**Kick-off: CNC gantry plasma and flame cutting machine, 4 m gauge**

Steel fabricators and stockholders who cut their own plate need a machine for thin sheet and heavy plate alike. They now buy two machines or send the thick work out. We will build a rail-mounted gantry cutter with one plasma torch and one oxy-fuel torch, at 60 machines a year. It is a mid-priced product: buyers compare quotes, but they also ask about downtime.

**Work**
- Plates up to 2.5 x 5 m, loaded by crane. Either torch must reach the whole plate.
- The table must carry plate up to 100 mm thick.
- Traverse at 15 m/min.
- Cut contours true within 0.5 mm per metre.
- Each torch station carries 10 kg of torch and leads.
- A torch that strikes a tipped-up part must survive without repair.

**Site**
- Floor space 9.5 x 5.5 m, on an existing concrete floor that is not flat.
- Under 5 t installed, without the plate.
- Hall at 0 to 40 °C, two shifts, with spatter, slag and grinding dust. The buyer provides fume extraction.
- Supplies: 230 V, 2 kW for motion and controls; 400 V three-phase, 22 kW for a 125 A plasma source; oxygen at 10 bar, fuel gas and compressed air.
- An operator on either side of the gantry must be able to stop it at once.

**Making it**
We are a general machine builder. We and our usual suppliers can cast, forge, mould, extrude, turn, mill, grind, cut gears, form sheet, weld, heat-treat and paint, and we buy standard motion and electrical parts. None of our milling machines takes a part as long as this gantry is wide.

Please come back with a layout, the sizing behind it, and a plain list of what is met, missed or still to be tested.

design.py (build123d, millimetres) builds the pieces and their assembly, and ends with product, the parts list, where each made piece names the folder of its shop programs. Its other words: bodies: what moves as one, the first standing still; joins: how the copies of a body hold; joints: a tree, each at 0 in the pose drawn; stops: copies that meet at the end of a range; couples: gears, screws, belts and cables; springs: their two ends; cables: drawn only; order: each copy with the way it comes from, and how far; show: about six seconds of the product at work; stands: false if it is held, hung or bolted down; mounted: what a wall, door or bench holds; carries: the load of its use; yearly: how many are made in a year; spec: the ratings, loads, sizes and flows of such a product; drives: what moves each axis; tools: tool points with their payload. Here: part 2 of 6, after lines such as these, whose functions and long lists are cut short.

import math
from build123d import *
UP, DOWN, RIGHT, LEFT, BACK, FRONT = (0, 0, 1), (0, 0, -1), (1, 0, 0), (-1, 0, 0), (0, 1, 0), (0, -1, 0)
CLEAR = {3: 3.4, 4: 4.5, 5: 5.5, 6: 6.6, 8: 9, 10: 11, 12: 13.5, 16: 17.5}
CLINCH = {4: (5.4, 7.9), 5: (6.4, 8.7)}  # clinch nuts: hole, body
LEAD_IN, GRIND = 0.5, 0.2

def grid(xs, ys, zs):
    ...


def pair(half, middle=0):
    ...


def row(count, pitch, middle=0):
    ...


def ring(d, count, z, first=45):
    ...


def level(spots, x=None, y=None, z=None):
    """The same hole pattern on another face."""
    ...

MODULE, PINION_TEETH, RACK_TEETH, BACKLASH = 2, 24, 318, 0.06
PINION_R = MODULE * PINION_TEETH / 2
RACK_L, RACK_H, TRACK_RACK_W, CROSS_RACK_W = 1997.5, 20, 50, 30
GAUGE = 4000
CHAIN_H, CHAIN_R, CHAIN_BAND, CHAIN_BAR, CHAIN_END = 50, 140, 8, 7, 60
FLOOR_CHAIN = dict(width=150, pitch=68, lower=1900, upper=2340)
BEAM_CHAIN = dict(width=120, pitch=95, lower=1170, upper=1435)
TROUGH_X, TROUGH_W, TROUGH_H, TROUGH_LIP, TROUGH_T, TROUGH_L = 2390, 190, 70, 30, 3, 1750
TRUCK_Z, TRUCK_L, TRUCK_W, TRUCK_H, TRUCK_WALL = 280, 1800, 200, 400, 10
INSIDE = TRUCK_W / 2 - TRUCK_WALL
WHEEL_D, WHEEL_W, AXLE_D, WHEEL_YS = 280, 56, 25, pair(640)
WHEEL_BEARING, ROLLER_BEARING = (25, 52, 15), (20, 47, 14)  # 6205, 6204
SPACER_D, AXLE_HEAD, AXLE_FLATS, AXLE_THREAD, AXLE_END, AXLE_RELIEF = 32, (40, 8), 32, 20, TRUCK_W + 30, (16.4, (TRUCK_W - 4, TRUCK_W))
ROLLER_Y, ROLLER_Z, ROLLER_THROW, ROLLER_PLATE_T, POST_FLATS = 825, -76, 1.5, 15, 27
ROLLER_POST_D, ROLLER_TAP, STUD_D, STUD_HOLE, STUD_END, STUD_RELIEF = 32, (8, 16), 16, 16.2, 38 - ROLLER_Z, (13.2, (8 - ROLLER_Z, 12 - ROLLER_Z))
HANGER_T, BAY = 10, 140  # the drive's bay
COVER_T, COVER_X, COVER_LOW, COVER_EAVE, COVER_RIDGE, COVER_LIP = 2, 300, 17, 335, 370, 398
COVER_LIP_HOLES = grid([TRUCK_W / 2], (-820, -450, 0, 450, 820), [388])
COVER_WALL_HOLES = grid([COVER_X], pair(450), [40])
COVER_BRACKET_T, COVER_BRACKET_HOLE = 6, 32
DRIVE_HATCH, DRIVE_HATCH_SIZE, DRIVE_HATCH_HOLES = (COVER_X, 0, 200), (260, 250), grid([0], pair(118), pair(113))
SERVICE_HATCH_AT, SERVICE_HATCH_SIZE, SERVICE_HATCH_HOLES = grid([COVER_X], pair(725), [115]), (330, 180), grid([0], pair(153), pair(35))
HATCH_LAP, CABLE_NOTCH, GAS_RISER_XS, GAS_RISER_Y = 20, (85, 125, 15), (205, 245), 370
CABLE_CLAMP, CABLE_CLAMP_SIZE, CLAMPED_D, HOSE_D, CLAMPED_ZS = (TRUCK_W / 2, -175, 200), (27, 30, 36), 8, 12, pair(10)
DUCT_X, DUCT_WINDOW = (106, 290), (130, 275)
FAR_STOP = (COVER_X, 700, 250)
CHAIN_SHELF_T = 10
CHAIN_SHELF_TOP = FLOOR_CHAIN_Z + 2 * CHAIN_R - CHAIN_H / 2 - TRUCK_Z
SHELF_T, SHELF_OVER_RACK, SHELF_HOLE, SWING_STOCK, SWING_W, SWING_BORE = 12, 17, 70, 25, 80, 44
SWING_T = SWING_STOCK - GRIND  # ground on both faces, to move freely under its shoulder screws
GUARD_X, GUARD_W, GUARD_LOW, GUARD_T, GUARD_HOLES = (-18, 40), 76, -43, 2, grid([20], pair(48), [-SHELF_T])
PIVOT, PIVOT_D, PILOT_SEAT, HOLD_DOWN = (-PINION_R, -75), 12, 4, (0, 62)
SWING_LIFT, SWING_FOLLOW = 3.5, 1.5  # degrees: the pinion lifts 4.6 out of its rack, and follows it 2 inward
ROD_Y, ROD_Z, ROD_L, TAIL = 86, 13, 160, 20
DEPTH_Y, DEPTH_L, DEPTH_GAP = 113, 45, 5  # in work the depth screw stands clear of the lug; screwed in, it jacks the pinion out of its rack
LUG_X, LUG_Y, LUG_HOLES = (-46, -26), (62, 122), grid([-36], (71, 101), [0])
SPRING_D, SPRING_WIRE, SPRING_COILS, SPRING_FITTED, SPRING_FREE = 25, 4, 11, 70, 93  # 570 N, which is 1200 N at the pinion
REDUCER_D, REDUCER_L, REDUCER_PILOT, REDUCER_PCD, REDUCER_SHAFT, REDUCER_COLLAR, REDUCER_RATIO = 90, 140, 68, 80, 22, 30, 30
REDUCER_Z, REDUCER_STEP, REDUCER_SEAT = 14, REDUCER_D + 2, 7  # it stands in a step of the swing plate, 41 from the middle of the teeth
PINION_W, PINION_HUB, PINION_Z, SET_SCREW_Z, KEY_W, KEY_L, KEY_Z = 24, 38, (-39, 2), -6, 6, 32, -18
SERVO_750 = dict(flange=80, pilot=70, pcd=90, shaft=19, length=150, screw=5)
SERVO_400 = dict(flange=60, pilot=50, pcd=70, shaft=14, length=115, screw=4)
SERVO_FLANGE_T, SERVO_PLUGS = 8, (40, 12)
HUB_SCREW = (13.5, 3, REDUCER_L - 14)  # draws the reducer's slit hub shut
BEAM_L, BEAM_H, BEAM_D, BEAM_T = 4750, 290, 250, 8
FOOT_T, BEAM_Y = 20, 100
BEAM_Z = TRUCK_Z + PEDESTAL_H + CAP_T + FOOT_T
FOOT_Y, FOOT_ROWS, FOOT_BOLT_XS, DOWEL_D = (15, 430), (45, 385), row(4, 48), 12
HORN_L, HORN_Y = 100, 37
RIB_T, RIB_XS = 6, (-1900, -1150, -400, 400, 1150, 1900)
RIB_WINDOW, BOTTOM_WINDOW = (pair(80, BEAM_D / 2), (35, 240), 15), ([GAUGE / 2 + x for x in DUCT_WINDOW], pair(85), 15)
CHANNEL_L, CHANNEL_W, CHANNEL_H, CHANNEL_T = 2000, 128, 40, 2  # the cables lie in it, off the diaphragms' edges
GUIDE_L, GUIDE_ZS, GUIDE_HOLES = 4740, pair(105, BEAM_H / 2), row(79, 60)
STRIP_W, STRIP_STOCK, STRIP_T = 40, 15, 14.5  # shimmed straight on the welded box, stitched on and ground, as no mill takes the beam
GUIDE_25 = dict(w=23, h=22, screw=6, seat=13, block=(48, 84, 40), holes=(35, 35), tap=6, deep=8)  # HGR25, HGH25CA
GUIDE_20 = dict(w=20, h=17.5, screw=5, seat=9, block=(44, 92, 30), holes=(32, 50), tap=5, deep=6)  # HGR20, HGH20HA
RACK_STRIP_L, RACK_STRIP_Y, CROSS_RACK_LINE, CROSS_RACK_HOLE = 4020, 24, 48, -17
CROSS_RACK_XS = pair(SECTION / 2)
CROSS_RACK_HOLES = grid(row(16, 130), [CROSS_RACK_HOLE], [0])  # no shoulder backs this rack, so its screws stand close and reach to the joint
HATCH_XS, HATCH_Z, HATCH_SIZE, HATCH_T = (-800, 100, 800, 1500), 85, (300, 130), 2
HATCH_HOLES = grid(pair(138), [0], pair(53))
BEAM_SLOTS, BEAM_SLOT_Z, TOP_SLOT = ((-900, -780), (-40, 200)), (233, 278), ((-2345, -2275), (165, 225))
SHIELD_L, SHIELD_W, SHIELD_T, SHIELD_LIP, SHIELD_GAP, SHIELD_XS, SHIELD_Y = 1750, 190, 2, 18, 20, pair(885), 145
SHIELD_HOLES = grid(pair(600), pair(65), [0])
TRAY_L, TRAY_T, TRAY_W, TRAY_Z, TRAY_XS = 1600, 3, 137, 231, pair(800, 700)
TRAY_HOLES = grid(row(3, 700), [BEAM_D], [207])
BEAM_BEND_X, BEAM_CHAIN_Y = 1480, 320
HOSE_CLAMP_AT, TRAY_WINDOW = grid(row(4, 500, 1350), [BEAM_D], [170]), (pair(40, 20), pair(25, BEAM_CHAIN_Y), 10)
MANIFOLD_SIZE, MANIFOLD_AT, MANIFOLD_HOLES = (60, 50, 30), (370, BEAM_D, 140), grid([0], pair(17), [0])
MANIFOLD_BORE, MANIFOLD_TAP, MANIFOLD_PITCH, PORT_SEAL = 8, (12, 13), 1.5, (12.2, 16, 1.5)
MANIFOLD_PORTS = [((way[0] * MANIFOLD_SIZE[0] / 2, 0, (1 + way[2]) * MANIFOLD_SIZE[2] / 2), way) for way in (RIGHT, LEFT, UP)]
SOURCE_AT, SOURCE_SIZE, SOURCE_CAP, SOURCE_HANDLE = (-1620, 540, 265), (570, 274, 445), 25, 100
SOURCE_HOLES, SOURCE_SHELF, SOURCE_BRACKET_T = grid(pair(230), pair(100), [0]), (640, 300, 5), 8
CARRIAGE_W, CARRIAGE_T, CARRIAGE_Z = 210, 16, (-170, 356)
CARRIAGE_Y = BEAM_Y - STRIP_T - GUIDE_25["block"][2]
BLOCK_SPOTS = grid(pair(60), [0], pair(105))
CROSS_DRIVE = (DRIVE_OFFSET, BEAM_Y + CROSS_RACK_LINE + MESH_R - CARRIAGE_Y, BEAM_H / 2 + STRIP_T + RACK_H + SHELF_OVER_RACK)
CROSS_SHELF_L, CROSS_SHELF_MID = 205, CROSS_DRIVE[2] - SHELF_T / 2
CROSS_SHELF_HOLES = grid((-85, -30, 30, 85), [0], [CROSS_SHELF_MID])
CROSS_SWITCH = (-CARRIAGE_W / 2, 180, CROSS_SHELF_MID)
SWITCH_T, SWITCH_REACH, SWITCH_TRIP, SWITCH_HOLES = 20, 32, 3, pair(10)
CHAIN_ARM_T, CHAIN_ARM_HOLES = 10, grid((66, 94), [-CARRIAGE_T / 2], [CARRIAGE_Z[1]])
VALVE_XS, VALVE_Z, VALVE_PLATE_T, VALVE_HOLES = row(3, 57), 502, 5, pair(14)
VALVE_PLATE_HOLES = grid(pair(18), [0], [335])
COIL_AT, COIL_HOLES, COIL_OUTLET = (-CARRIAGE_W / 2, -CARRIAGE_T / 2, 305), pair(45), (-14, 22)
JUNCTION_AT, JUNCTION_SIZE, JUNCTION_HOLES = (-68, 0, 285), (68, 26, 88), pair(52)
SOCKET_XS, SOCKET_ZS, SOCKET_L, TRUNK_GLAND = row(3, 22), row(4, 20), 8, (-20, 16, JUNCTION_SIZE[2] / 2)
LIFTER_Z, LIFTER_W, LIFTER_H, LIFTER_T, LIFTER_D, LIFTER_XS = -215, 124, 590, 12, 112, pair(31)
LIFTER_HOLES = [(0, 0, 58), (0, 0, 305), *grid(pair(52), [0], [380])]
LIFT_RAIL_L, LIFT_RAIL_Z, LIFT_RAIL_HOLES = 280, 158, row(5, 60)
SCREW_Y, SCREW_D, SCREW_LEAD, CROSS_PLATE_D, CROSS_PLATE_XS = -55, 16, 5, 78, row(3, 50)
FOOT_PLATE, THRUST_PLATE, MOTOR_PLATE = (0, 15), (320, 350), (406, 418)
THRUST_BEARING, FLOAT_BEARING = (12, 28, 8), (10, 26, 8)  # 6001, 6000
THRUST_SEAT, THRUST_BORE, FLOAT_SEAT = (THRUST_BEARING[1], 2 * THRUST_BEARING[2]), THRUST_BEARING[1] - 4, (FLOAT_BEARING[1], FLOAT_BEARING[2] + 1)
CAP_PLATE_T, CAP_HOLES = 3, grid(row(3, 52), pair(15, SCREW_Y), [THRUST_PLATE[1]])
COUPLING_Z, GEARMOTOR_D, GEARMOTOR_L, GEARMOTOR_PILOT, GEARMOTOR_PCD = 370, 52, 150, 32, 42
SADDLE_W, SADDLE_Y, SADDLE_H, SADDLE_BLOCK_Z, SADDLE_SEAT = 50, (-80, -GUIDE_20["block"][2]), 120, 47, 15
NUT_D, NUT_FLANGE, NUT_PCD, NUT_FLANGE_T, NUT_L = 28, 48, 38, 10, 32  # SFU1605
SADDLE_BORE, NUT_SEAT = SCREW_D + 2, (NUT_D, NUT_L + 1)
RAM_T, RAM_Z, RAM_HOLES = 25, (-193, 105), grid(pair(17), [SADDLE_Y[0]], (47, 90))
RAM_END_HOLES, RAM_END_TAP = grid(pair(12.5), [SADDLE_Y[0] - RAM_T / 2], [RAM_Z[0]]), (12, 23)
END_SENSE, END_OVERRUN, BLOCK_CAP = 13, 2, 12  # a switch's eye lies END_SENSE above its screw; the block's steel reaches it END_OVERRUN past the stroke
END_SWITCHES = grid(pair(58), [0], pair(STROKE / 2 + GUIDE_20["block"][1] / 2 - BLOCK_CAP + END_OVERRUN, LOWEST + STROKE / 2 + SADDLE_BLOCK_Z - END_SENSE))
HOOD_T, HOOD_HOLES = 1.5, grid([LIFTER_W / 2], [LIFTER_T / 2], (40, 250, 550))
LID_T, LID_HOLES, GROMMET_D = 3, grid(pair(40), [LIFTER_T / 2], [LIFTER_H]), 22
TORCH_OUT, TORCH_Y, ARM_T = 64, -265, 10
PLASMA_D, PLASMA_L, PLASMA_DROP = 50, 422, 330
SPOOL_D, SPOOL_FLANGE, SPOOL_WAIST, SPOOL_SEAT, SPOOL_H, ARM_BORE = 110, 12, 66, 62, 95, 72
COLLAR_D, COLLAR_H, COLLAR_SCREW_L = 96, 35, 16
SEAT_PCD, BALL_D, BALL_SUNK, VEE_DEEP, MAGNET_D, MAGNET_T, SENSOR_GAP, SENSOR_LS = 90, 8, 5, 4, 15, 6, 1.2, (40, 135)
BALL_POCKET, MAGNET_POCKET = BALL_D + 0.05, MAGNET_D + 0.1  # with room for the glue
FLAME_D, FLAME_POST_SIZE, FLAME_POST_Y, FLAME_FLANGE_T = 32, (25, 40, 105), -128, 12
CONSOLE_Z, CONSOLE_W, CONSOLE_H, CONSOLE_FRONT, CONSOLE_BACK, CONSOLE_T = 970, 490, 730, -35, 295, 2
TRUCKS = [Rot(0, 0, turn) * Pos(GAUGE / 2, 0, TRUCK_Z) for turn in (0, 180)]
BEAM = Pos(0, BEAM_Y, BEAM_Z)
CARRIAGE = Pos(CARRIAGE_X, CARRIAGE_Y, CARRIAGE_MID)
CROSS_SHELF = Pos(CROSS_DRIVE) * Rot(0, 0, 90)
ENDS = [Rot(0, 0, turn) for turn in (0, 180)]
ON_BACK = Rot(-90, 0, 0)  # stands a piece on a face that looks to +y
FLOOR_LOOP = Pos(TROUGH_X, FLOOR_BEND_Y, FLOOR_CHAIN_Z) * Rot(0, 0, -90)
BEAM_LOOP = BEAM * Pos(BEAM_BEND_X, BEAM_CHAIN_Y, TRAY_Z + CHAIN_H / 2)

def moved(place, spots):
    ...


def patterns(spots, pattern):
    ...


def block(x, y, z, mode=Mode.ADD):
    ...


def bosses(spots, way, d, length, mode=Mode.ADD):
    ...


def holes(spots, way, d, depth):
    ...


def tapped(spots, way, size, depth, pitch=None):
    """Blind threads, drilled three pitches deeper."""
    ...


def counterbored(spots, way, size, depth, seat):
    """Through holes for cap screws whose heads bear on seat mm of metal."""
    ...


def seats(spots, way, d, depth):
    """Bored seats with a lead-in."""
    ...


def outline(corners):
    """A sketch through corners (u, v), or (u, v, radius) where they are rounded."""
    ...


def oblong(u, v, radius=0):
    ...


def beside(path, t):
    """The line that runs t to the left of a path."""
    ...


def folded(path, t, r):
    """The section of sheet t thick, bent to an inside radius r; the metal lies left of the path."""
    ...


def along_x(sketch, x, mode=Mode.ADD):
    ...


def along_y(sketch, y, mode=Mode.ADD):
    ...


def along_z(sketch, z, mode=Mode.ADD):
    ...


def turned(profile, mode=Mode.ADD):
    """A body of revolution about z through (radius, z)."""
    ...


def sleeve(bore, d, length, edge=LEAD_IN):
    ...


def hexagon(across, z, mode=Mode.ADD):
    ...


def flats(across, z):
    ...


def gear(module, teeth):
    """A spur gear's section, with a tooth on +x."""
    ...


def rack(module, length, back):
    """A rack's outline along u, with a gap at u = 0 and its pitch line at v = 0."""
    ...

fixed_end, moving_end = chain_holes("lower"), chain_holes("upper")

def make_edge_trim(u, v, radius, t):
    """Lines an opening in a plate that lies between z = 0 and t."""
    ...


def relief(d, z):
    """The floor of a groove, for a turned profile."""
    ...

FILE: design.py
def axle_profile():
    (head, high), r, thread, (start, end) = AXLE_HEAD, AXLE_D / 2 - 0.01, AXLE_THREAD / 2, AXLE_RELIEF[1]
    return [(0, -high), (head / 2 - 1, -high), (head / 2, 1 - high), (head / 2, 0), (r, 0), (r, start - LEAD_IN), (r - LEAD_IN, start), *relief(*AXLE_RELIEF),
            (thread, end), (thread, AXLE_END - 2), (thread - 2, AXLE_END), (0, AXLE_END)]


def make_axle():
    with BuildPart() as axle:
        turned(axle_profile())
        flats(AXLE_FLATS, (-AXLE_HEAD[1], 0))
    return axle.part


WHEEL_SPACER = sleeve(AXLE_D + 0.2, SPACER_D, INSIDE - WHEEL_W / 2)
BEARING_SPACER = sleeve(AXLE_D + 0.2, SPACER_D, WHEEL_W - 2 * WHEEL_BEARING[2])


def make_wheel_spacer():
    with BuildPart() as spacer:
        turned(WHEEL_SPACER)
    return spacer.part


def make_bearing_spacer():
    with BuildPart() as spacer:
        turned(BEARING_SPACER)
    return spacer.part


def roller_post_profiles():
    """The post, whose seat takes a 6204, and its M16 stud, which stands off centre."""
    seat, wide, top, r, thread, (start, end) = ROLLER_BEARING[0] / 2, ROLLER_BEARING[2], -ROLLER_Z, ROLLER_POST_D / 2, STUD_D / 2, STUD_RELIEF[1]
    post = [(0, 0.5), (seat - LEAD_IN, 0.5), (seat, 1), (seat, wide), (seat + 3, wide), (seat + 3, wide + 2), (r - 1, wide + 2), (r, wide + 3), (r, top), (0, top)]
    stud = [(0, top), (thread, top), (thread, start), *relief(*STUD_RELIEF), (thread, end), (thread, STUD_END - 1.5), (thread - 1.5, STUD_END), (0, STUD_END)]
    return post, stud


POST_FLATS_Z = (40, 58)


def make_roller_post():
    post, stud = roller_post_profiles()
    with BuildPart() as shank:
        turned(stud)
    with BuildPart() as body:
        turned(post)
        with Locations((0, ROLLER_THROW)):
            add(shank.part)
        flats(POST_FLATS, POST_FLATS_Z)
        tapped([(0, 0, 0.5)], UP, *ROLLER_TAP)
    return body.part


COVER_PATH = [(COVER_X, COVER_LOW), (COVER_X, COVER_EAVE), (TRUCK_W / 2 + COVER_T, COVER_RIDGE), (TRUCK_W / 2 + COVER_T, COVER_LIP)]


def roof(x):
    return COVER_EAVE + (COVER_RIDGE - COVER_EAVE) * (COVER_X - x) / (COVER_X - COVER_PATH[2][0])


ROOF_WINDOW = ((0, DUCT_WINDOW[1] - DUCT_WINDOW[0]), pair(105), 10)


def under_roof(x, y):
    """A place on the inside of a side cover's sloping roof."""
    run, fall = COVER_X - COVER_PATH[2][0], COVER_RIDGE - COVER_EAVE
    return Location(Plane(origin=(x, y, roof(x)), x_dir=(run, 0, -fall), z_dir=(fall, 0, run))) * Pos(0, 0, -COVER_T)


def hatch_openings(spots, size, screws):
    for _, y, z in spots:
        along_x(oblong(pair(size[0] / 2 - HATCH_LAP, y), pair(size[1] / 2 - HATCH_LAP, z), 15), (COVER_X - COVER_T, COVER_X), Mode.SUBTRACT)
    holes(patterns(spots, screws), LEFT, CLINCH[5][0], COVER_T)


def side_cover(duct_y):
    along_y(folded(COVER_PATH, COVER_T, COVER_T), pair(TRUCK_L / 2))
    extrude(under_roof(DUCT_WINDOW[0], duct_y) * oblong(*ROOF_WINDOW), 5, both=True, mode=Mode.SUBTRACT)
    holes(COVER_LIP_HOLES, RIGHT, CLEAR[5], COVER_T)
    holes(COVER_WALL_HOLES, LEFT, CLEAR[6], COVER_T)
    hatch_openings([DRIVE_HATCH], DRIVE_HATCH_SIZE, DRIVE_HATCH_HOLES)
    hatch_openings(SERVICE_HATCH_AT, SERVICE_HATCH_SIZE, SERVICE_HATCH_HOLES)


DUCT_Y = BEAM_Y + BEAM_D / 2
GAS_EXITS = [under_roof(x, GAS_RISER_Y) for x in GAS_RISER_XS]
NOTCH = (pair(CABLE_NOTCH[0], DUCT_Y), (-CABLE_NOTCH[2], CABLE_NOTCH[1]), CABLE_NOTCH[2])


def make_right_side_cover():
    with BuildPart() as cover:
        side_cover(DUCT_Y)
        along_x(oblong(*NOTCH), (COVER_X - COVER_T, COVER_X), Mode.SUBTRACT)  # cable entry
        for place in GAS_EXITS:
            holes([place.position], Plane(place).z_dir, GROMMET_D, COVER_T)
    return cover.part


def make_left_side_cover():
    with BuildPart() as cover:
        side_cover(-DUCT_Y)
        holes([FAR_STOP], LEFT, 22.5, COVER_T)
    return cover.part


def make_notch_trim():
    with BuildPart() as trim:
        add(make_edge_trim(*NOTCH, COVER_T))
        split(bisect_by=Plane.XZ.offset(-COVER_LOW), keep=Keep.BOTTOM)
    return trim.part


def cover_hatch(size, screws):
    with BuildPart() as hatch:
        along_x(oblong(pair(size[0] / 2), pair(size[1] / 2), 10), (0, COVER_T))
        holes(screws, RIGHT, CLEAR[5], COVER_T)
    return hatch.part


def make_drive_hatch():
    """Motor and reducer come out here, while the cover and the cables through it stay."""
    return cover_hatch(DRIVE_HATCH_SIZE, DRIVE_HATCH_HOLES)


def make_service_hatch():
    """Opens on an axle's nut and on the window to the side rollers' nuts."""
    return cover_hatch(SERVICE_HATCH_SIZE, SERVICE_HATCH_HOLES)


def make_cover_end():
    low, eave, ridge, _ = beside(COVER_PATH, COVER_T)
    with BuildPart() as end:
        along_y(outline([low, (*eave, COVER_T), ridge, (ridge[0], COVER_LOW)]), pair(COVER_T / 2))
    return end.part


def make_duct():
    (a, b), half, top = DUCT_X, BEAM_D / 2, BEAM_Z - TRUCK_Z - 2
    bend = b - 2 * COVER_T
    with BuildPart() as duct:
        along_z(folded([(a, -half), (b, -half), (b, half), (a, half)], COVER_T, COVER_T), (roof(bend), top))
        along_y(outline([(a, roof(bend)), (bend, roof(bend)), (a, roof(a))]), pair(half), Mode.SUBTRACT)
    return duct.part


def make_cover_bracket():
    out = COVER_X - COVER_T
    with BuildPart() as bracket:
        along_z(folded([(TRUCK_W / 2, -COVER_BRACKET_HOLE), (out, -COVER_BRACKET_HOLE), (out, 16)], COVER_BRACKET_T, COVER_BRACKET_T), pair(15))
        holes([(out, 0, 0)], LEFT, 6, COVER_BRACKET_T)
    return bracket.part


def make_chain_shelf():
    screws = moved(TRUCKS[0].inverse() * FLOOR_LOOP, moving_end(FLOOR_CHAIN))
    (a, b), nose = pair(80, TROUGH_X - GAUGE / 2), screws[0][1] - CHAIN_END
    with BuildPart() as shelf:
        along_z(outline([(TRUCK_W / 2, DUCT_Y - 70), (a, DUCT_Y - 70, 5), (a, nose, 10), (b, nose, 10), (b, DUCT_Y + 70, 60), (TRUCK_W / 2, DUCT_Y + 70)]), (CHAIN_SHELF_TOP - CHAIN_SHELF_T, CHAIN_SHELF_TOP))
        holes(screws, DOWN, 5, CHAIN_SHELF_T)
    return shelf.part


# ---------------------------------------------------------------- drive unit

def drive_holes(place):
    """What a shelf needs to carry a drive unit."""
    holes(moved(place, [(2, 0, 0)]), DOWN, SHELF_HOLE, SHELF_T)
    holes(moved(place, [(*PIVOT, 0), (*HOLD_DOWN, 0)]), DOWN, 10, SHELF_T)
    holes(moved(place, LUG_HOLES), DOWN, 6, SHELF_T)
    holes(moved(place, level(GUARD_HOLES, z=0)), DOWN, 5, SHELF_T)


def make_drive_shelf():
    with BuildPart() as shelf:
        along_z(oblong((-46, 66), pair(BAY + HANGER_T + 10), 5), (-SHELF_T, 0))
        drive_holes(Pos())
    return shelf.part


def make_pinion_guard():
    """Closes the nip on both sides; it is open toward the rack."""
    half, ear, under = GUARD_W / 2, GUARD_HOLES[1][1] + 8, -SHELF_T - GUARD_T
    with BuildPart() as guard:
        along_x(folded([(-ear, under), (-half, under), (-half, GUARD_LOW), (half, GUARD_LOW), (half, under), (ear, under)], GUARD_T, GUARD_T), GUARD_X)
        holes(GUARD_HOLES, DOWN, CLEAR[5], GUARD_T)
    return guard.part


def make_guard_end():
    half, low, top = GUARD_W / 2 - GUARD_T, GUARD_LOW + GUARD_T, -SHELF_T - 1
    with BuildPart() as end:
        along_x(outline([(-half, low, GUARD_T), (half, low, GUARD_T), (half, top), (-half, top)]), (GUARD_X[1] - GUARD_T, GUARD_X[1]))
    return end.part


SLOT_ENDS = [(Pos(PIVOT) * Rot(0, 0, turn) * Pos(Vector(HOLD_DOWN) - Vector(PIVOT))).position for turn in (-SWING_FOLLOW, SWING_LIFT)]
SLOT_W = 12.4


def make_swing_plate():
    r, way = SWING_W / 2, (SLOT_ENDS[1] - SLOT_ENDS[0]).normalized()
    corners = [(-r, -90, 10), (-8, -90, 10), (r + 2, -r, 10), (r + 2, r, 10), (TAIL, 62, 10), (TAIL, 100, 2), (0, 100, 7), (0, 121, 2), (-TAIL, 121, 2), (-TAIL, 56, 10), (-r, 36, 10)]
    with BuildPart() as swing:
        along_z(outline(corners), (0, SWING_T))
        holes([(0, 0, 0)], UP, SWING_BORE, SWING_T)
        block(pair(SWING_W), pair(REDUCER_STEP / 2), (REDUCER_Z, SWING_T), Mode.SUBTRACT)
        seats([(0, 0, REDUCER_Z)], DOWN, REDUCER_PILOT, PILOT_SEAT)
        counterbored(ring(REDUCER_PCD, 4, 0), UP, 6, REDUCER_Z, REDUCER_SEAT)
        holes([(*PIVOT, 0)], UP, PIVOT_D, SWING_T)
        with BuildSketch():
            with BuildLine():
                path = Line(SLOT_ENDS[0], SLOT_ENDS[1] - way * 0.2)
            SlotArc(path, SLOT_W)
        extrude(amount=SWING_T, dir=UP, mode=Mode.SUBTRACT)
        holes([(TAIL, ROD_Y + 1, ROD_Z)], LEFT, 15, 2 * TAIL)
        holes([(0, DEPTH_Y, ROD_Z)], LEFT, 6, TAIL)
    return swing.part


def make_spring_lug():
    with BuildPart() as lug:
        block(LUG_X, LUG_Y, (0, SWING_STOCK))
        counterbored(level(LUG_HOLES, z=SWING_STOCK), DOWN, 6, SWING_STOCK, 19)
        holes([(LUG_X[0], ROD_Y, ROD_Z)], RIGHT, 10, LUG_X[1] - LUG_X[0])
    return lug.part


def make_mesh_spring():
    with BuildPart() as spring:
        bosses([(0, 0, 0)], UP, SPRING_D, SPRING_FITTED)
        holes([(0, 0, 0)], UP, SPRING_D - 2 * SPRING_WIRE, SPRING_FITTED)
    return spring.part


def make_shoulder_screw():
    tip = -SWING_STOCK - SHELF_T
    with BuildPart() as screw:  # ISO 7379, its thread shortened to the shelf's thickness
        turned([(0, tip), (4.4, tip), (5, tip + 0.6), (5, -SWING_STOCK), (5.98, -SWING_STOCK), (5.98, 0), (9, 0), (9, 8), (8, 9), (0, 9)])
        hexagon(6, (4, 9), Mode.SUBTRACT)
    return screw.part


def pinion_profile():
    (low, top), bore, hub, tip = PINION_Z, REDUCER_SHAFT / 2, PINION_HUB / 2, PINION_R + MODULE
    return [(bore, low), (tip, low), (tip, low + PINION_W), (hub, low + PINION_W), (hub, top - 1), (hub - 1, top), (bore + LEAD_IN, top), (bore, top - LEAD_IN)]


KEYWAY_TO = REDUCER_SHAFT / 2 + 2.8  # DIN 6885


def make_pinion():
    with BuildPart() as pinion:
        along_z(gear(MODULE, PINION_TEETH), (PINION_Z[0], PINION_Z[0] + PINION_W))
        turned([(0, PINION_Z[0] + PINION_W), *pinion_profile()[3:6], (0, PINION_Z[1])])
        seats([(0, 0, PINION_Z[1])], DOWN, REDUCER_SHAFT, PINION_Z[1] - PINION_Z[0])
        block((0, KEYWAY_TO), pair(KEY_W / 2), PINION_Z, Mode.SUBTRACT)
        holes([(0, 0, SET_SCREW_Z)], BACK, 6, PINION_HUB / 2)
    return pinion.part


def key_shape(mode):
    along_x(oblong(pair(KEY_W / 2), pair(KEY_L / 2, KEY_Z), KEY_W / 2 - 0.1), (REDUCER_SHAFT / 2 - 3.5, REDUCER_SHAFT / 2 + 2.5), mode)


def make_key():
    with BuildPart() as key:
        key_shape(Mode.ADD)
    return key.part


def reducer_case(flange, pilot, pcd, screw, **_):
    """Stands on its output face at z = 0."""
    with BuildPart() as case:
        turned([(0, -3), (REDUCER_PILOT / 2 - 0.01, -3), (REDUCER_PILOT / 2 - 0.01, 0), (REDUCER_D / 2, 0), (REDUCER_D / 2, 95), (0, 95)])
        along_z(oblong(pair(flange / 2), pair(flange / 2), 4), (95, REDUCER_L))
        turned([(0, -3), (REDUCER_COLLAR / 2 + 0.05, -3), (REDUCER_COLLAR / 2 + 0.05, 20), (30, 20), (30, 85), (19, 85), (19, REDUCER_L - 4), (pilot / 2, REDUCER_L - 4), (pilot / 2, REDUCER_L), (0, REDUCER_L)], Mode.SUBTRACT)
        holes([HUB_SCREW], BACK, 8, REDUCER_D)
        holes(ring(REDUCER_PCD, 4, 0), UP, 6, 12)
        holes(ring(pcd, 4, REDUCER_L), DOWN, screw, 15)
    return case.part


def make_x_reducer_case():
    return reducer_case(**SERVO_750)


def make_y_reducer_case():
    return reducer_case(**SERVO_400)


def make_reducer_output():
    r, collar, shoulder, end = REDUCER_SHAFT / 2, REDUCER_COLLAR / 2, PINION_Z[1], PINION_Z[0] + 1
    with BuildPart() as output:
        turned([(0, end), (r - LEAD_IN, end), (r, end + LEAD_IN), (r, shoulder), (collar, shoulder), (collar, REDUCER_Z + 20.1), (29, REDUCER_Z + 20.1), (29, REDUCER_Z + 50), (0, REDUCER_Z + 50)])
        key_shape(Mode.SUBTRACT)
    return output.part


def reducer_input(shaft, **_):
    """Sun shaft and clamping hub."""
    with BuildPart() as sun:
        turned([(0, 50.5), (6, 50.5), (6, 78), (29.9, 78), (29.9, 84.9), (18, 84.9), (18, REDUCER_L - 6), (shaft / 2, REDUCER_L - 6), (shaft / 2, REDUCER_L - 36), (0, REDUCER_L - 36)])
        block((0, 18), pair(0.75), (REDUCER_L - 36, REDUCER_L), Mode.SUBTRACT)
        holes([HUB_SCREW], BACK, 7.4, 12)
        holes([HUB_SCREW], FRONT, 4.3, HUB_SCREW[1])
        holes(level([HUB_SCREW], y=0), FRONT, 4, 18)
    return sun.part


def make_x_reducer_input():
    return reducer_input(**SERVO_750)


def make_y_reducer_input():
    return reducer_input(**SERVO_400)


def servo_case(flange, pilot, pcd, shaft, length, screw):
    """Stator, bearings and encoder; it stands on its flange at z = 0, with its plugs to +x."""
    half, corner = flange / 2, pcd / 2 / math.sqrt(2) - screw - 1.5
    with BuildPart() as case:
        along_z(oblong(pair(half), pair(half), 4), (0, length))
        for x in (1, -1):
            for y in (1, -1):
                block((x * corner, x * half), (y * corner, y * half), (SERVO_FLANGE_T, length), Mode.SUBTRACT)
        bosses([(0, 0, 0)], DOWN, pilot - 0.02, 3)
        bosses([(half, 0, length - z) for z in SERVO_PLUGS], RIGHT, 18, 15)
        turned([(0, -3), (shaft / 2 + 0.05, -3), (shaft / 2 + 0.05, 15), (flange / 4 + 0.5, 15), (flange / 4 + 0.5, length - 45), (0, length - 45)], Mode.SUBTRACT)
        holes(ring(pcd, 4, 0), UP, CLEAR[screw], SERVO_FLANGE_T)
    return case.part


def servo_rotor(flange, shaft, length, **_):
    with BuildPart() as rotor:
        turned([(0, -35), (shaft / 2 - LEAD_IN, -35), (shaft / 2, -34.5), (shaft / 2, 15.1), (flange / 4, 15.1), (flange / 4, length - 45.1), (0, length - 45.1)])
    return rotor.part


def make_x_motor_stator():
    return servo_case(**SERVO_750)


def make_x_motor_rotor():
    return servo_rotor(**SERVO_750)


def make_y_motor_stator():
    return servo_case(**SERVO_400)


def make_y_motor_rotor():
    return servo_rotor(**SERVO_400)


def make_limit_switch():
    """Plunger switch, screwed on through its face x = 0."""
    x = -SWITCH_T / 2
    with BuildPart() as plunger:
        turned([(0, -8), (6, -8), (6, -18), (5, -18), (5, -SWITCH_REACH, 4.5), (0, -SWITCH_REACH)])
    with BuildPart() as switch:
        along_x(oblong(pair(16), (-8, 56), 3), (-SWITCH_T, 0))
        with Locations((x, 0)):
            add(plunger.part)
        bosses([(x, 0, 56)], UP, 12, 10)
        holes(grid([0], SWITCH_HOLES, [0]), LEFT, CLEAR[4], SWITCH_T)
    return switch.part


def buffer(d, high, stud, deep):
    with BuildPart() as rubber:
        turned([(0, -deep), (stud / 2, -deep), (stud / 2, 0), (d / 2, 0), (d / 2 - 1, high, 3), (0, high)])
    return rubber.part


def make_track_buffer():
    return buffer(40, 30, 10, 10)


def make_beam_buffer():
    return buffer(30, 20, 8, 12)


# ---------------------------------------------------------------- beam

def make_beam_front():
    with BuildPart() as front:
        block(pair(BEAM_L / 2), (0, BEAM_T), (0, BEAM_H))
    return front.part


def make_beam_back():
    y, hatches = (BEAM_D - BEAM_T, BEAM_D), grid(HATCH_XS, [BEAM_D], [HATCH_Z])
    with BuildPart() as back:
        block(pair(BEAM_L / 2), y, (0, BEAM_H))
        for x in HATCH_XS:
            along_y(oblong(pair(HATCH_SIZE[0] / 2 - 25, x), pair(HATCH_SIZE[1] / 2 - 15, HATCH_Z), 25), y, Mode.SUBTRACT)
        for x in BEAM_SLOTS:
            along_y(oblong(x, BEAM_SLOT_Z, 12), y, Mode.SUBTRACT)
        holes(patterns(hatches, HATCH_HOLES), FRONT, 5, BEAM_T)
        holes(patterns(grid(TRAY_XS, [0], [0]), TRAY_HOLES) + HOSE_CLAMP_AT, FRONT, 6, BEAM_T)
        holes(moved(Pos(MANIFOLD_AT) * ON_BACK, MANIFOLD_HOLES), FRONT, 5, BEAM_T)
    return back.part


RACK_SCREWS = patterns(grid(CROSS_RACK_XS, [CROSS_RACK_LINE - RACK_STRIP_Y], [0]), CROSS_RACK_HOLES)


def make_beam_top():
    with BuildPart() as top:
        block(pair(BEAM_L / 2), (BEAM_T, BEAM_D - BEAM_T), (0, BEAM_T))
        along_z(oblong(*TOP_SLOT, 15), (0, BEAM_T), Mode.SUBTRACT)
        holes(level(RACK_SCREWS, y=RACK_STRIP_Y + RACK_SCREWS[0][1]), UP, 10, BEAM_T)  # the rack strip's taps run out here
    return top.part


SHIELD_SPOTS = patterns(grid(SHIELD_XS, [SHIELD_Y], [0]), SHIELD_HOLES)


def make_beam_bottom():
    with BuildPart() as bottom:
        block(pair(BEAM_L / 2), (BEAM_T, BEAM_D - BEAM_T), (0, BEAM_T))
        for end in ENDS:
            along_z(Pos(0, BEAM_D / 2) * end * oblong(*BOTTOM_WINDOW), (0, BEAM_T), Mode.SUBTRACT)
        holes(SHIELD_SPOTS, UP, 6, BEAM_T)
    return bottom.part


def make_beam_end():
    with BuildPart() as end:
        block(pair(RIB_T / 2), (BEAM_T, BEAM_D - BEAM_T), (BEAM_T, BEAM_H - BEAM_T))
    return end.part


def make_diaphragm():
    with BuildPart() as rib:
        add(make_beam_end())
        chamfer(rib.edges().filter_by(Axis.X), 12)  # clears the corner welds
        along_x(oblong(*RIB_WINDOW), pair(RIB_T / 2), Mode.SUBTRACT)
    return rib.part


def make_cable_channel():
    half = CHANNEL_W / 2
    with BuildPart() as channel:
        along_x(folded([(-half, CHANNEL_H), (-half, 0), (half, 0), (half, CHANNEL_H)], CHANNEL_T, CHANNEL_T), pair(CHANNEL_L / 2))
    return channel.part


def make_beam_foot():
    """Its horn, toward -x, carries the carriage's buffer."""
    half, (near, far), (a, b) = TRUCK_W / 2, FOOT_Y, pair(15, HORN_Y)
    with BuildPart() as foot:
        along_z(outline([(half, near), (half, far), (-half, far), (-half, b, 10), (-half - HORN_L, b), (-half - HORN_L, a), (-half, near)]), pair(FOOT_T / 2))
        holes(grid(FOOT_BOLT_XS, FOOT_ROWS, [-FOOT_T / 2]), UP, CLEAR[16], FOOT_T)
        holes([(0, FOOT_ROWS[0], -FOOT_T / 2)], UP, DOWEL_D, FOOT_T)
        tapped([(-half - HORN_L, HORN_Y, 0)], RIGHT, 8, 15)
    return foot.part


def make_guide_strip():
    with BuildPart() as strip:
        block(pair(GUIDE_L / 2), pair(STRIP_W / 2), (0, STRIP_T))
        tapped(grid(GUIDE_HOLES, [0], [STRIP_T]), DOWN, 6, 9)
    return strip.part


def make_rack_strip():
    with BuildPart() as strip:
        block(pair(RACK_STRIP_L / 2), pair(STRIP_W / 2), (0, STRIP_T))
        holes(RACK_SCREWS, UP, 6, STRIP_T)
    return strip.part


def make_cross_rack():
    with BuildPart() as bar:
        along_z(rack(MODULE, RACK_L, CROSS_RACK_W - MODULE), (0, RACK_H))
        holes(CROSS_RACK_HOLES, UP, CLEAR[6], RACK_H)
    return bar.part


def guide_section(w, h, play=0.0):
    half = [(w / 2 + play, -play), (w / 2 + play, 0.3 * h), (w / 2 - 3 + play, 0.45 * h), (w / 2 - 3 + play, 0.6 * h), (w / 2 + play, 0.75 * h), (w / 2 + play, h + play)]
    return outline(half + [(-u, v) for u, v in half[::-1]])


def guide_rail(length, spots, w, h, screw, seat, **_):
    """Lies along x on z = 0."""
    with BuildPart() as rail:
        along_x(guide_section(w, h), pair(length / 2))
        counterbored(grid(spots, [0], [h]), DOWN, screw, h, seat)
    return rail.part


def block_holes(guide):
    return grid(pair(guide["holes"][1] / 2), pair(guide["holes"][0] / 2), [guide["block"][2]])


def guide_block(guide):
    wide, long, high = guide["block"]
    with BuildPart() as runner:
        block(pair(long / 2 - BLOCK_CAP), pair(wide / 2), (5, high))
        block(pair(long / 2), pair(wide / 2 - 1), (5, high - 1))  # end caps and wipers
        along_x(guide_section(guide["w"], guide["h"], 0.04), pair(long / 2), Mode.SUBTRACT)
        holes(block_holes(guide), DOWN, guide["tap"], guide["deep"])
    return runner.part


def make_guide_rail():
    return guide_rail(GUIDE_L, GUIDE_HOLES, **GUIDE_25)


def make_guide_block():
    return guide_block(GUIDE_25)


def make_hatch():
    with BuildPart() as hatch:
        along_y(oblong(pair(HATCH_SIZE[0] / 2), pair(HATCH_SIZE[1] / 2), 10), (0, HATCH_T))
        holes(HATCH_HOLES, BACK, CLEAR[5], HATCH_T)
    return hatch.part


def make_heat_shield():
    half = SHIELD_W / 2
    with BuildPart() as shield:
        along_x(folded([(-half, SHIELD_LIP), (-half, 0), (half, 0), (half, SHIELD_LIP)], SHIELD_T, SHIELD_T), pair(SHIELD_L / 2))
        holes(SHIELD_HOLES, UP, CLEAR[6], SHIELD_T)
    return shield.part


SHIELD_SPACER = sleeve(CLEAR[6], 16, SHIELD_GAP)


def make_shield_spacer():
    with BuildPart() as spacer:
        turned(SHIELD_SPACER)
    return spacer.part


def make_chain_tray():
    with BuildPart() as tray:
        along_x(folded([(BEAM_D + TRAY_W - TRAY_T, TRAY_Z + 25), (BEAM_D + TRAY_W - TRAY_T, TRAY_Z), (BEAM_D, TRAY_Z), (BEAM_D, TRAY_Z - 36)], TRAY_T, TRAY_T), pair(TRAY_L / 2))
        holes(TRAY_HOLES, BACK, CLEAR[6], TRAY_T)
        along_z(oblong(*TRAY_WINDOW), (TRAY_Z - TRAY_T, TRAY_Z), Mode.SUBTRACT)
        holes(moved((BEAM * Pos(TRAY_XS[0])).inverse() * BEAM_LOOP, fixed_end(BEAM_CHAIN)), DOWN, CLINCH[5][0], TRAY_T)
    return tray.part


def make_gas_manifold():
    """Shares the oxygen between the preheat and cutting valves; it is degreased before it is fitted."""
    (long, wide, high), spot = MANIFOLD_SIZE, MANIFOLD_SIZE[2] / 2
    with BuildPart() as manifold:
        block(pair(long / 2), pair(wide / 2), (0, high))
        holes([(-long / 2, 0, spot)], RIGHT, MANIFOLD_BORE, long)
        for port, way in MANIFOLD_PORTS:
            tapped([port], -Vector(way), *MANIFOLD_TAP, MANIFOLD_PITCH)
        holes(MANIFOLD_HOLES, UP, CLEAR[5], high)
    return manifold.part


def make_hose_tail():
    with BuildPart() as tail:
        turned([(3, -12), (6, -12), (6, 0), (4, 0), (4, 20), (4.7, 20), (3.8, 26), (3, 26)])
        hexagon(17, (0, 6))
        holes([(0, 0, 0)], UP, 6, 6)
    return tail.part


def make_source_bracket():
    reach, top = SOURCE_AT[1] + SOURCE_SHELF[1] / 2 - 10, SOURCE_AT[2] - SOURCE_SHELF[2]
    with BuildPart() as bracket:
        along_x(outline([(BEAM_D, 60), (BEAM_D + 30, 60), (reach, top - 30), (reach, top), (BEAM_D, top)]), pair(SOURCE_BRACKET_T / 2))
    return bracket.part


def make_source_shelf():
    with BuildPart() as shelf:
        along_z(oblong(pair(SOURCE_SHELF[0] / 2), pair(SOURCE_SHELF[1] / 2), 15), (-SOURCE_SHELF[2], 0))
        holes(SOURCE_HOLES, DOWN, CLEAR[6], SOURCE_SHELF[2])
    return shelf.part


def make_plasma_source():
    long, wide, high = SOURCE_SIZE
    with BuildPart() as source:
        along_x(outline([(-wide / 2, 0), (wide / 2, 0), (wide / 2, high, 25), (-wide / 2, high, 25)]), pair(long / 2))
        holes(SOURCE_HOLES, UP, 6, 15)
    return source.part


SOURCE_PORTS = ((-50, 250), (40, 170), (-50, 105))


def make_source_end_cap():
    """With its handle, louvres and sockets; it looks to +x."""
    _, wide, high = SOURCE_SIZE
    half, x = wide / 2 + 4, (0, SOURCE_CAP)
    with BuildPart() as cap:
        along_x(outline([(-half, 0), (half, 0), (half, high + SOURCE_HANDLE, 90), (-half, high + SOURCE_HANDLE, 90)]), x)
        along_x(oblong(pair(half - 32), (high + 5, high + SOURCE_HANDLE - 28), 32), x, Mode.SUBTRACT)
        for z in row(4, 16, 50):
            block((SOURCE_CAP - 6, SOURCE_CAP), pair(100), pair(4, z), Mode.SUBTRACT)
        block((SOURCE_CAP - 3, SOURCE_CAP), (-90, 30), (350, 410), Mode.SUBTRACT)
        bosses([(SOURCE_CAP, 75, 380)], RIGHT, 40, 20)
        bosses([(SOURCE_CAP, y, z) for y, z in SOURCE_PORTS], RIGHT, 36, 30)
    return cap.part

# ---------------------------------------------------------------- carriage

ON_FACE = Rot(90, 0, 0)  # a guide on a face that looks to -y, running along x
UPRIGHT = Rot(0, -90, 0) * ON_FACE  # the same, running along z
BLOCK_SCREWS = level(patterns(BLOCK_SPOTS, moved(ON_FACE, block_holes(GUIDE_25))), y=-CARRIAGE_T)


def make_carriage_plate():
    with BuildPart() as plate:
        along_y(oblong(pair(CARRIAGE_W / 2), CARRIAGE_Z, 3), (-CARRIAGE_T, 0))
        counterbored(BLOCK_SCREWS + level(CROSS_SHELF_HOLES, y=-CARRIAGE_T), BACK, 6, CARRIAGE_T, 9)
        holes(level(moved(Pos(0, 0, LIFTER_Z), LIFTER_HOLES), y=0), FRONT, 6, CARRIAGE_T)
        holes(VALVE_PLATE_HOLES, FRONT, 6, CARRIAGE_T)
        holes(patterns([JUNCTION_AT], grid([0], [0], JUNCTION_HOLES)), FRONT, 4, CARRIAGE_T)
        tapped(CHAIN_ARM_HOLES, DOWN, 6, 16)
        tapped(patterns([COIL_AT], grid([0], [0], COIL_HOLES)), RIGHT, 4, 11)
    return plate.part


def make_carriage_shelf():
    half, top = CARRIAGE_W / 2, CROSS_DRIVE[2]
    with BuildPart() as shelf:
        along_z(outline([(-half, 0), (half, 0), (half, 150, 10), (half - 55, CROSS_SHELF_L, 10), (-half, CROSS_SHELF_L, 3)]), (top - SHELF_T, top))
        drive_holes(CROSS_SHELF)
        tapped(CROSS_SHELF_HOLES, BACK, 6, 14)
        tapped(patterns([CROSS_SWITCH], grid([0], SWITCH_HOLES, [0])), RIGHT, 4, 12)
    return shelf.part


def make_chain_arm():
    screws = moved(CARRIAGE.inverse() * BEAM_LOOP, moving_end(BEAM_CHAIN))
    near, far = pair(BEAM_CHAIN["width"] / 2, BEAM_Y + BEAM_CHAIN_Y - CARRIAGE_Y)
    (a, b), nose = pair(25, 80), screws[0][0] + CHAIN_END / 2
    with BuildPart() as arm:
        along_z(outline([(a, LEAD_IN - CARRIAGE_T), (b, LEAD_IN - CARRIAGE_T), (b, near - 70, 20), (nose, near, 10), (nose, far, 10), (a, far, 10)]), (CARRIAGE_Z[1], CARRIAGE_Z[1] + CHAIN_ARM_T))
        holes(CHAIN_ARM_HOLES, UP, CLEAR[6], CHAIN_ARM_T)
        holes(screws, DOWN, 5, CHAIN_ARM_T)
    return arm.part


VALVE_SPOTS = grid(VALVE_XS, [0], [VALVE_Z])


def make_valve_plate():
    half = [(30, 320, 5), (30, VALVE_Z - 16, 10), (82, VALVE_Z - 16, 5), (82, VALVE_Z + 16, 5)]
    with BuildPart() as plate:
        along_y(outline(half + [(-c[0], *c[1:]) for c in half[::-1]]), (0, VALVE_PLATE_T))
        holes(VALVE_PLATE_HOLES, BACK, CLEAR[6], VALVE_PLATE_T)
        holes(VALVE_SPOTS, BACK, 13, VALVE_PLATE_T)
        holes(patterns(VALVE_SPOTS, grid(VALVE_HOLES, [0], [0])), BACK, CLEAR[4], VALVE_PLATE_T)
    return plate.part


def make_gas_valve():
    with BuildPart() as valve:
        block(pair(20), (-36, 0), pair(12))
        bosses([(0, -56, 0)], BACK, 10, 78)
        bosses([(0, -18, 12)], UP, 12, 66)
        bosses([(0, -18, 78)], UP, 16, 8)
        holes([(0, -56, 0)], BACK, 5, 78)
        holes(grid(VALVE_HOLES, [0], [0]), FRONT, 4, 10)
    return valve.part


def make_valve_coil():
    with BuildPart() as coil:
        along_z(oblong(pair(15), (-36, 0), 10), (32, 78))
        holes([(0, -18, 32)], UP, 12, 46)
    return coil.part


def eared_box(wide, deep, high, ears, ear_t=2):
    """A case on the face y = 0, reaching to +y, with a fixing ear above and below."""
    block(pair(wide / 2), (0, deep), pair(high / 2))
    block(pair(min(wide / 2, 14)), (0, ear_t), (ears[0] - 7, ears[1] + 7))
    holes(grid([0], [0], ears), BACK, CLEAR[4], ear_t)


def make_ignition_coil():
    with BuildPart() as coil:
        eared_box(44, 34, 74, COIL_HOLES)
        bosses([(*COIL_OUTLET, -37)], DOWN, 12, 14)
    return coil.part


def make_junction_box():
    with BuildPart() as box:
        eared_box(*JUNCTION_SIZE, JUNCTION_HOLES)
        bosses(grid(SOCKET_XS, [JUNCTION_SIZE[1]], SOCKET_ZS), BACK, 12, SOCKET_L)
        bosses([TRUNK_GLAND], UP, 16, SOCKET_L)
    return box.part


# ---------------------------------------------------------------- lifters

CROSS_PLATES = (FOOT_PLATE, THRUST_PLATE, MOTOR_PLATE)
CROSS_PLATE_SCREWS = grid(CROSS_PLATE_XS, [0], [sum(z) / 2 for z in CROSS_PLATES])
LIFT_RAIL_SCREWS = grid(LIFTER_XS, [0], [LIFT_RAIL_Z + z for z in LIFT_RAIL_HOLES])
SADDLE_SCREWS = level(moved(Pos(0, 0, SADDLE_BLOCK_Z) * UPRIGHT, block_holes(GUIDE_20)), y=SADDLE_Y[0])
NUT_SCREWS = moved(Pos(0, SCREW_Y), ring(NUT_PCD, 4, SADDLE_H))


def make_lifter_back():
    with BuildPart() as back:
        block(pair(LIFTER_W / 2), (0, LIFTER_T), (0, LIFTER_H))
        counterbored(level(CROSS_PLATE_SCREWS, y=LIFTER_T), FRONT, 5, LIFTER_T, 6)
        holes(LIFT_RAIL_SCREWS, BACK, 5, LIFTER_T)
        holes(LIFTER_HOLES, BACK, CLEAR[6], LIFTER_T)
        holes(END_SWITCHES, BACK, 3, LIFTER_T)
        tapped(HOOD_HOLES, LEFT, 4, 9)
        tapped(level(HOOD_HOLES, x=-LIFTER_W / 2), RIGHT, 4, 9)
        tapped(LID_HOLES, DOWN, 4, 9)
    return back.part


def cross_plate(z):
    block(pair(LIFTER_W / 2), (-CROSS_PLATE_D, 0), z)
    tapped(grid(CROSS_PLATE_XS, [0], [sum(z) / 2]), FRONT, 5, 12)
    return grid(LIFTER_XS, [SCREW_Y], [z[1]])


def make_foot_plate():
    with BuildPart() as plate:
        spindles = cross_plate(FOOT_PLATE)
        seats(spindles, DOWN, *FLOAT_SEAT)
    return plate.part


def make_thrust_plate():
    with BuildPart() as plate:
        spindles = cross_plate(THRUST_PLATE)
        holes(spindles, DOWN, THRUST_BORE, THRUST_PLATE[1] - THRUST_PLATE[0])
        seats(spindles, DOWN, *THRUST_SEAT)
        tapped(CAP_HOLES, DOWN, 4, 11)
    return plate.part


def make_bearing_cap():
    with BuildPart() as cap:
        along_z(oblong(pair(LIFTER_W / 2 - 2), pair(22, SCREW_Y), 5), (0, CAP_PLATE_T))
        holes(grid(LIFTER_XS, [SCREW_Y], [0]), UP, THRUST_BORE, CAP_PLATE_T)
        holes(level(CAP_HOLES, z=0), UP, CLEAR[4], CAP_PLATE_T)
    return cap.part


def make_motor_plate():
    thick = MOTOR_PLATE[1] - MOTOR_PLATE[0]
    with BuildPart() as plate:
        spindles = cross_plate(MOTOR_PLATE)
        seats(spindles, DOWN, GEARMOTOR_PILOT, thick)
        holes(patterns(spindles, ring(GEARMOTOR_PCD, 4, 0)), DOWN, CLEAR[4], thick)
    return plate.part


def make_saddle():
    deep = SADDLE_Y[1] - SADDLE_Y[0]
    with BuildPart() as saddle:
        block(pair(SADDLE_W / 2), SADDLE_Y, (0, SADDLE_H))
        holes([(0, SCREW_Y, 0)], UP, SADDLE_BORE, SADDLE_H)
        seats([(0, SCREW_Y, SADDLE_H)], DOWN, *NUT_SEAT)
        tapped(NUT_SCREWS, DOWN, 5, 12)
        counterbored(SADDLE_SCREWS, BACK, 5, deep, SADDLE_SEAT)
        tapped(RAM_HOLES, BACK, 6, 13)
    return saddle.part


def make_ram():
    with BuildPart() as ram:
        block(pair(SADDLE_W / 2), (SADDLE_Y[0] - RAM_T, SADDLE_Y[0]), RAM_Z)
        counterbored(level(RAM_HOLES, y=SADDLE_Y[0] - RAM_T), BACK, 6, RAM_T, 14)
        tapped(RAM_END_HOLES, UP, *RAM_END_TAP)
    return ram.part


def make_lift_rail():
    return guide_rail(LIFT_RAIL_L, LIFT_RAIL_HOLES, **GUIDE_20)


def make_lift_block():
    return guide_block(GUIDE_20)


THRUST_Z = THRUST_PLATE[1] - 2 * THRUST_BEARING[2]
FLOAT_Z = FOOT_PLATE[1] - FLOAT_BEARING[2]
LOCK_Z = THRUST_PLATE[1] + 5


def make_ball_screw():
    r, top = SCREW_D / 2, COUPLING_Z + 14
    with BuildPart() as screw:  # its ball track is left plain
        turned([(0, FLOAT_Z), (4.5, FLOAT_Z), (5, FLOAT_Z + LEAD_IN), (5, FOOT_PLATE[1]), (6.5, FOOT_PLATE[1]), (6.5, FOOT_PLATE[1] + 3), (r, FOOT_PLATE[1] + 3),
                (r, THRUST_Z), (6, THRUST_Z), (6, LOCK_Z + 11), (5, LOCK_Z + 11), (5, top - LEAD_IN), (4.5, top), (0, top)])
    return screw.part


def make_ball_nut():
    with BuildPart() as nut:
        bosses([(0, 0, 0)], UP, NUT_FLANGE, NUT_FLANGE_T)
        block(pair(NUT_FLANGE), pair(20), (0, NUT_FLANGE_T), Mode.INTERSECT)
        bosses([(0, 0, 0)], DOWN, NUT_D - 0.02, NUT_L)
        holes([(0, 0, -NUT_L)], UP, SCREW_D + 0.08, NUT_L + NUT_FLANGE_T)
        holes(ring(NUT_PCD, 4, 0), UP, CLEAR[5], NUT_FLANGE_T)
    return nut.part


def make_lock_nut():
    with BuildPart() as nut:  # RN12; its set screw is left out
        along_z(oblong(pair(9.5), pair(9.5), 3), (0, 8))
        holes([(0, 0, 0)], UP, 12, 8)
    return nut.part


COUPLING_SCREWS = grid([0], [-11], (7, 23))


def make_coupling():
    with BuildPart() as coupling:
        turned([(5, 0), (12.5, 0), (12.5, 11), (11.5, 11), (11.5, 19), (12.5, 19), (12.5, 30), (5, 30)])
        holes(level(COUPLING_SCREWS, y=0), FRONT, 4, 13)
    return coupling.part


def make_lift_motor():
    """Planetary head, motor, brake and encoder; it stands on z = 0."""
    r = GEARMOTOR_D / 2
    with BuildPart() as motor:
        turned([(5.05, -2), (GEARMOTOR_PILOT / 2 - 0.01, -2), (GEARMOTOR_PILOT / 2 - 0.01, 0), (r, 0), (r, 40), (r - 1, 40), (r - 1, 115), (r - 3, 115), (r - 3, GEARMOTOR_L, 3), (0, GEARMOTOR_L), (0, 100), (15, 100), (15, 14), (5.05, 14)])
        holes(ring(GEARMOTOR_PCD, 4, 0), UP, 4, 10)
    return motor.part


def make_lift_motor_shaft():
    end = COUPLING_Z + 16 - MOTOR_PLATE[1]
    with BuildPart() as shaft:
        turned([(0, end), (4.5, end), (5, end + LEAD_IN), (5, 14.1), (14.5, 14.1), (14.5, 99.9), (0, 99.9)])
    return shaft.part


def make_end_switch():
    with BuildPart() as switch:
        block(pair(3.7), (-8, 0), (-5, 18))
        holes([(0, 0, 0)], FRONT, CLEAR[3], 8)
    return switch.part


def make_lifter_hood():
    half = LIFTER_W / 2 + HOOD_T
    with BuildPart() as hood:
        along_z(folded([(-half, LIFTER_T), (-half, -LIFTER_D), (half, -LIFTER_D), (half, LIFTER_T)], HOOD_T, HOOD_T), (0, LIFTER_H))
        holes(level(HOOD_HOLES, x=half), LEFT, CLEAR[4], 2 * half)
    return hood.part


def make_lifter_lid():
    with BuildPart() as lid:
        along_z(oblong(pair(LIFTER_W / 2 + HOOD_T), (-LIFTER_D, LIFTER_T - 0.5), 3), (0, LID_T))
        holes(level(LID_HOLES, z=0), UP, CLEAR[4], LID_T)
        holes(grid(LIFTER_XS, [SCREW_Y], [0]), UP, GROMMET_D, LID_T)
    return lid.part


def grommet(t, bore):
    r = GROMMET_D / 2
    with BuildPart() as rubber:
        turned([(bore / 2, -2), (r + 1, -2), (r + 2, 0), (r, 0), (r, t), (r + 3, t), (r + 3, t + 2, 1), (bore / 2, t + 2)])
    return rubber.part


def make_lid_grommet():
    return grommet(LID_T, 18)


def make_wall_grommet():
    return grommet(TRUCK_WALL, 10)


def make_console_grommet():
    return grommet(CONSOLE_T, 8)


def make_hose_grommet():
    return grommet(COVER_T, HOSE_D)


# ---------------------------------------------------------------- torches

VEE_TURNS = (30, 150, 270)
BALLS, MAGNETS, SENSORS = ring(SEAT_PCD, 3, 0, VEE_TURNS[0]), ring(SEAT_PCD, 3, 0, 90), ring(SEAT_PCD, 3, 0, 60)[:2]
PLASMA_ARM_HOLES = level(moved(Pos(-TORCH_OUT, -TORCH_Y), RAM_END_HOLES), z=0)
FLAME_POST = (TORCH_OUT + RAM_END_HOLES[1][0], FLAME_POST_Y - TORCH_Y, ARM_T)


def make_plasma_arm():
    (a, y, _), (b, _, _) = PLASMA_ARM_HOLES
    with BuildPart() as vee:
        along_x(outline([(0, ARM_T - VEE_DEEP), (VEE_DEEP, ARM_T), (-VEE_DEEP, ARM_T)]), (0, SPOOL_D / 2 + 2))
    with BuildPart() as arm:
        with BuildSketch():
            Circle(SPOOL_D / 2 + 1)
            add(outline([(-30, 0), (30, 0), (b + 14, y - 20, 20), (b + 14, y + 14, 5), (a - 14, y + 14, 5), (a - 14, y - 20, 20)]))
            Circle(ARM_BORE / 2, mode=Mode.SUBTRACT)
        extrude(amount=ARM_T)
        holes(PLASMA_ARM_HOLES, UP, CLEAR[12], ARM_T)
        with Locations(*(Rot(0, 0, turn) for turn in VEE_TURNS)):
            add(vee.part, mode=Mode.SUBTRACT)
    return arm.part


def spool_profile():
    """The flange's underside is z = 0."""
    bore, flange, waist, seat, top, neck = PLASMA_D / 2, SPOOL_D / 2, SPOOL_WAIST / 2, SPOOL_SEAT / 2 - 0.03, SPOOL_FLANGE, COLLAR_H - SPOOL_H
    return [(bore + LEAD_IN, top), (flange - 1, top), (flange, top - 1), (flange, 0), (waist, 0), (waist, neck), (seat, neck),
            (seat, LEAD_IN - SPOOL_H), (seat - LEAD_IN, -SPOOL_H), (bore + LEAD_IN, -SPOOL_H), (bore, LEAD_IN - SPOOL_H), (bore, top - LEAD_IN)]


def make_breakaway_spool():
    with BuildPart() as spool:
        turned(spool_profile())
        holes(BALLS, UP, BALL_POCKET, BALL_SUNK)
        holes(MAGNETS, UP, MAGNET_POCKET, MAGNET_T)
        holes(SENSORS, UP, 12, SPOOL_FLANGE)  # M12 x 1
        holes([(0, 0, COLLAR_H / 2 - SPOOL_H)], RIGHT, CLEAR[8], SPOOL_SEAT / 2)
    return spool.part


SPOOL_COLLAR = sleeve(SPOOL_SEAT, COLLAR_D, COLLAR_H, 1)


def make_spool_collar():
    with BuildPart() as collar:
        turned(SPOOL_COLLAR)
        holes([(0, 0, COLLAR_H / 2)], RIGHT, 8, COLLAR_D / 2)
        holes([(0, 0, COLLAR_H / 2)], LEFT, 6, COLLAR_D / 2)
    return collar.part


def make_crash_sensor():
    with BuildPart() as sensor:
        turned([(0, 0), (6, 0), (6, 55), (7.5, 55), (7.5, 75), (8.5, 75), (8.5, 115), (4, SENSOR_LS[1]), (0, SENSOR_LS[1])])
    return sensor.part


def make_touch_sensor():
    """Stands behind the torch."""
    with BuildPart() as sensor:
        turned([(0, 0), (6, 0), (6, 35), (4, SENSOR_LS[0]), (0, SENSOR_LS[0])])
    return sensor.part


def make_lock_knob():
    with BuildPart() as knob:  # DIN 6336
        turned([(0, -26), (3.4, -26), (4, -25.4), (4, 0), (7, 0), (7, 8), (16, 10), (16, 20, 3), (0, 20)])
        holes(ring(38, 7, 8), UP, 10, 12)
    return knob.part


def make_plasma_torch():
    """Its tip is at z = 0."""
    r = PLASMA_D / 2 - 0.02
    with BuildPart() as torch:
        turned([(5, 42), (15, 42), (15, 60), (20, 60), (20, 70), (r, 85), (r, PLASMA_L - 15), (16, PLASMA_L), (3, PLASMA_L), (3, 56), (5, 56)])
    return torch.part


def make_electrode():
    with BuildPart() as electrode:
        turned([(0, 10), (3, 10), (5, 14), (5, 56), (0, 56)])
    return electrode.part


def make_swirl_ring():
    with BuildPart() as swirl:
        turned([(5, 27), (11, 27), (11, 42), (5, 42)])
        holes([(-11, 3, 32), (-11, -3, 37)], RIGHT, 1.5, 22)
    return swirl.part


def make_plasma_nozzle():
    with BuildPart() as nozzle:
        turned([(0.8, 0), (4, 0), (9, 9), (9, 24), (12, 24), (12, 27), (6.5, 27), (6.5, 11), (0.8, 5)])
    return nozzle.part


def make_retaining_cap():
    with BuildPart() as cap:
        turned([(9, 12), (13, 12), (16, 24), (16, 38), (19, 42), (19, 60), (15, 60), (15, 42), (13, 38), (13, 24), (9, 24)])
    return cap.part


def make_flame_flange():
    """Flange, post and arm are welded into one bracket, which both of the ram's screws hold."""
    (a, y, _), (b, _, _), (_, deep, _) = *RAM_END_HOLES, FLAME_POST_SIZE
    with BuildPart() as flange:
        along_z(oblong((a - 19, b + 19), (FLAME_POST_Y - deep / 2 - 6, y + 19), 5), (-FLAME_FLANGE_T, 0))
        holes(level(RAM_END_HOLES, z=0), DOWN, CLEAR[12], FLAME_FLANGE_T)
    return flange.part


def make_flame_post():
    wide, deep, high = FLAME_POST_SIZE
    with BuildPart() as post:
        block(pair(wide / 2), pair(deep / 2), (0, high))
    return post.part
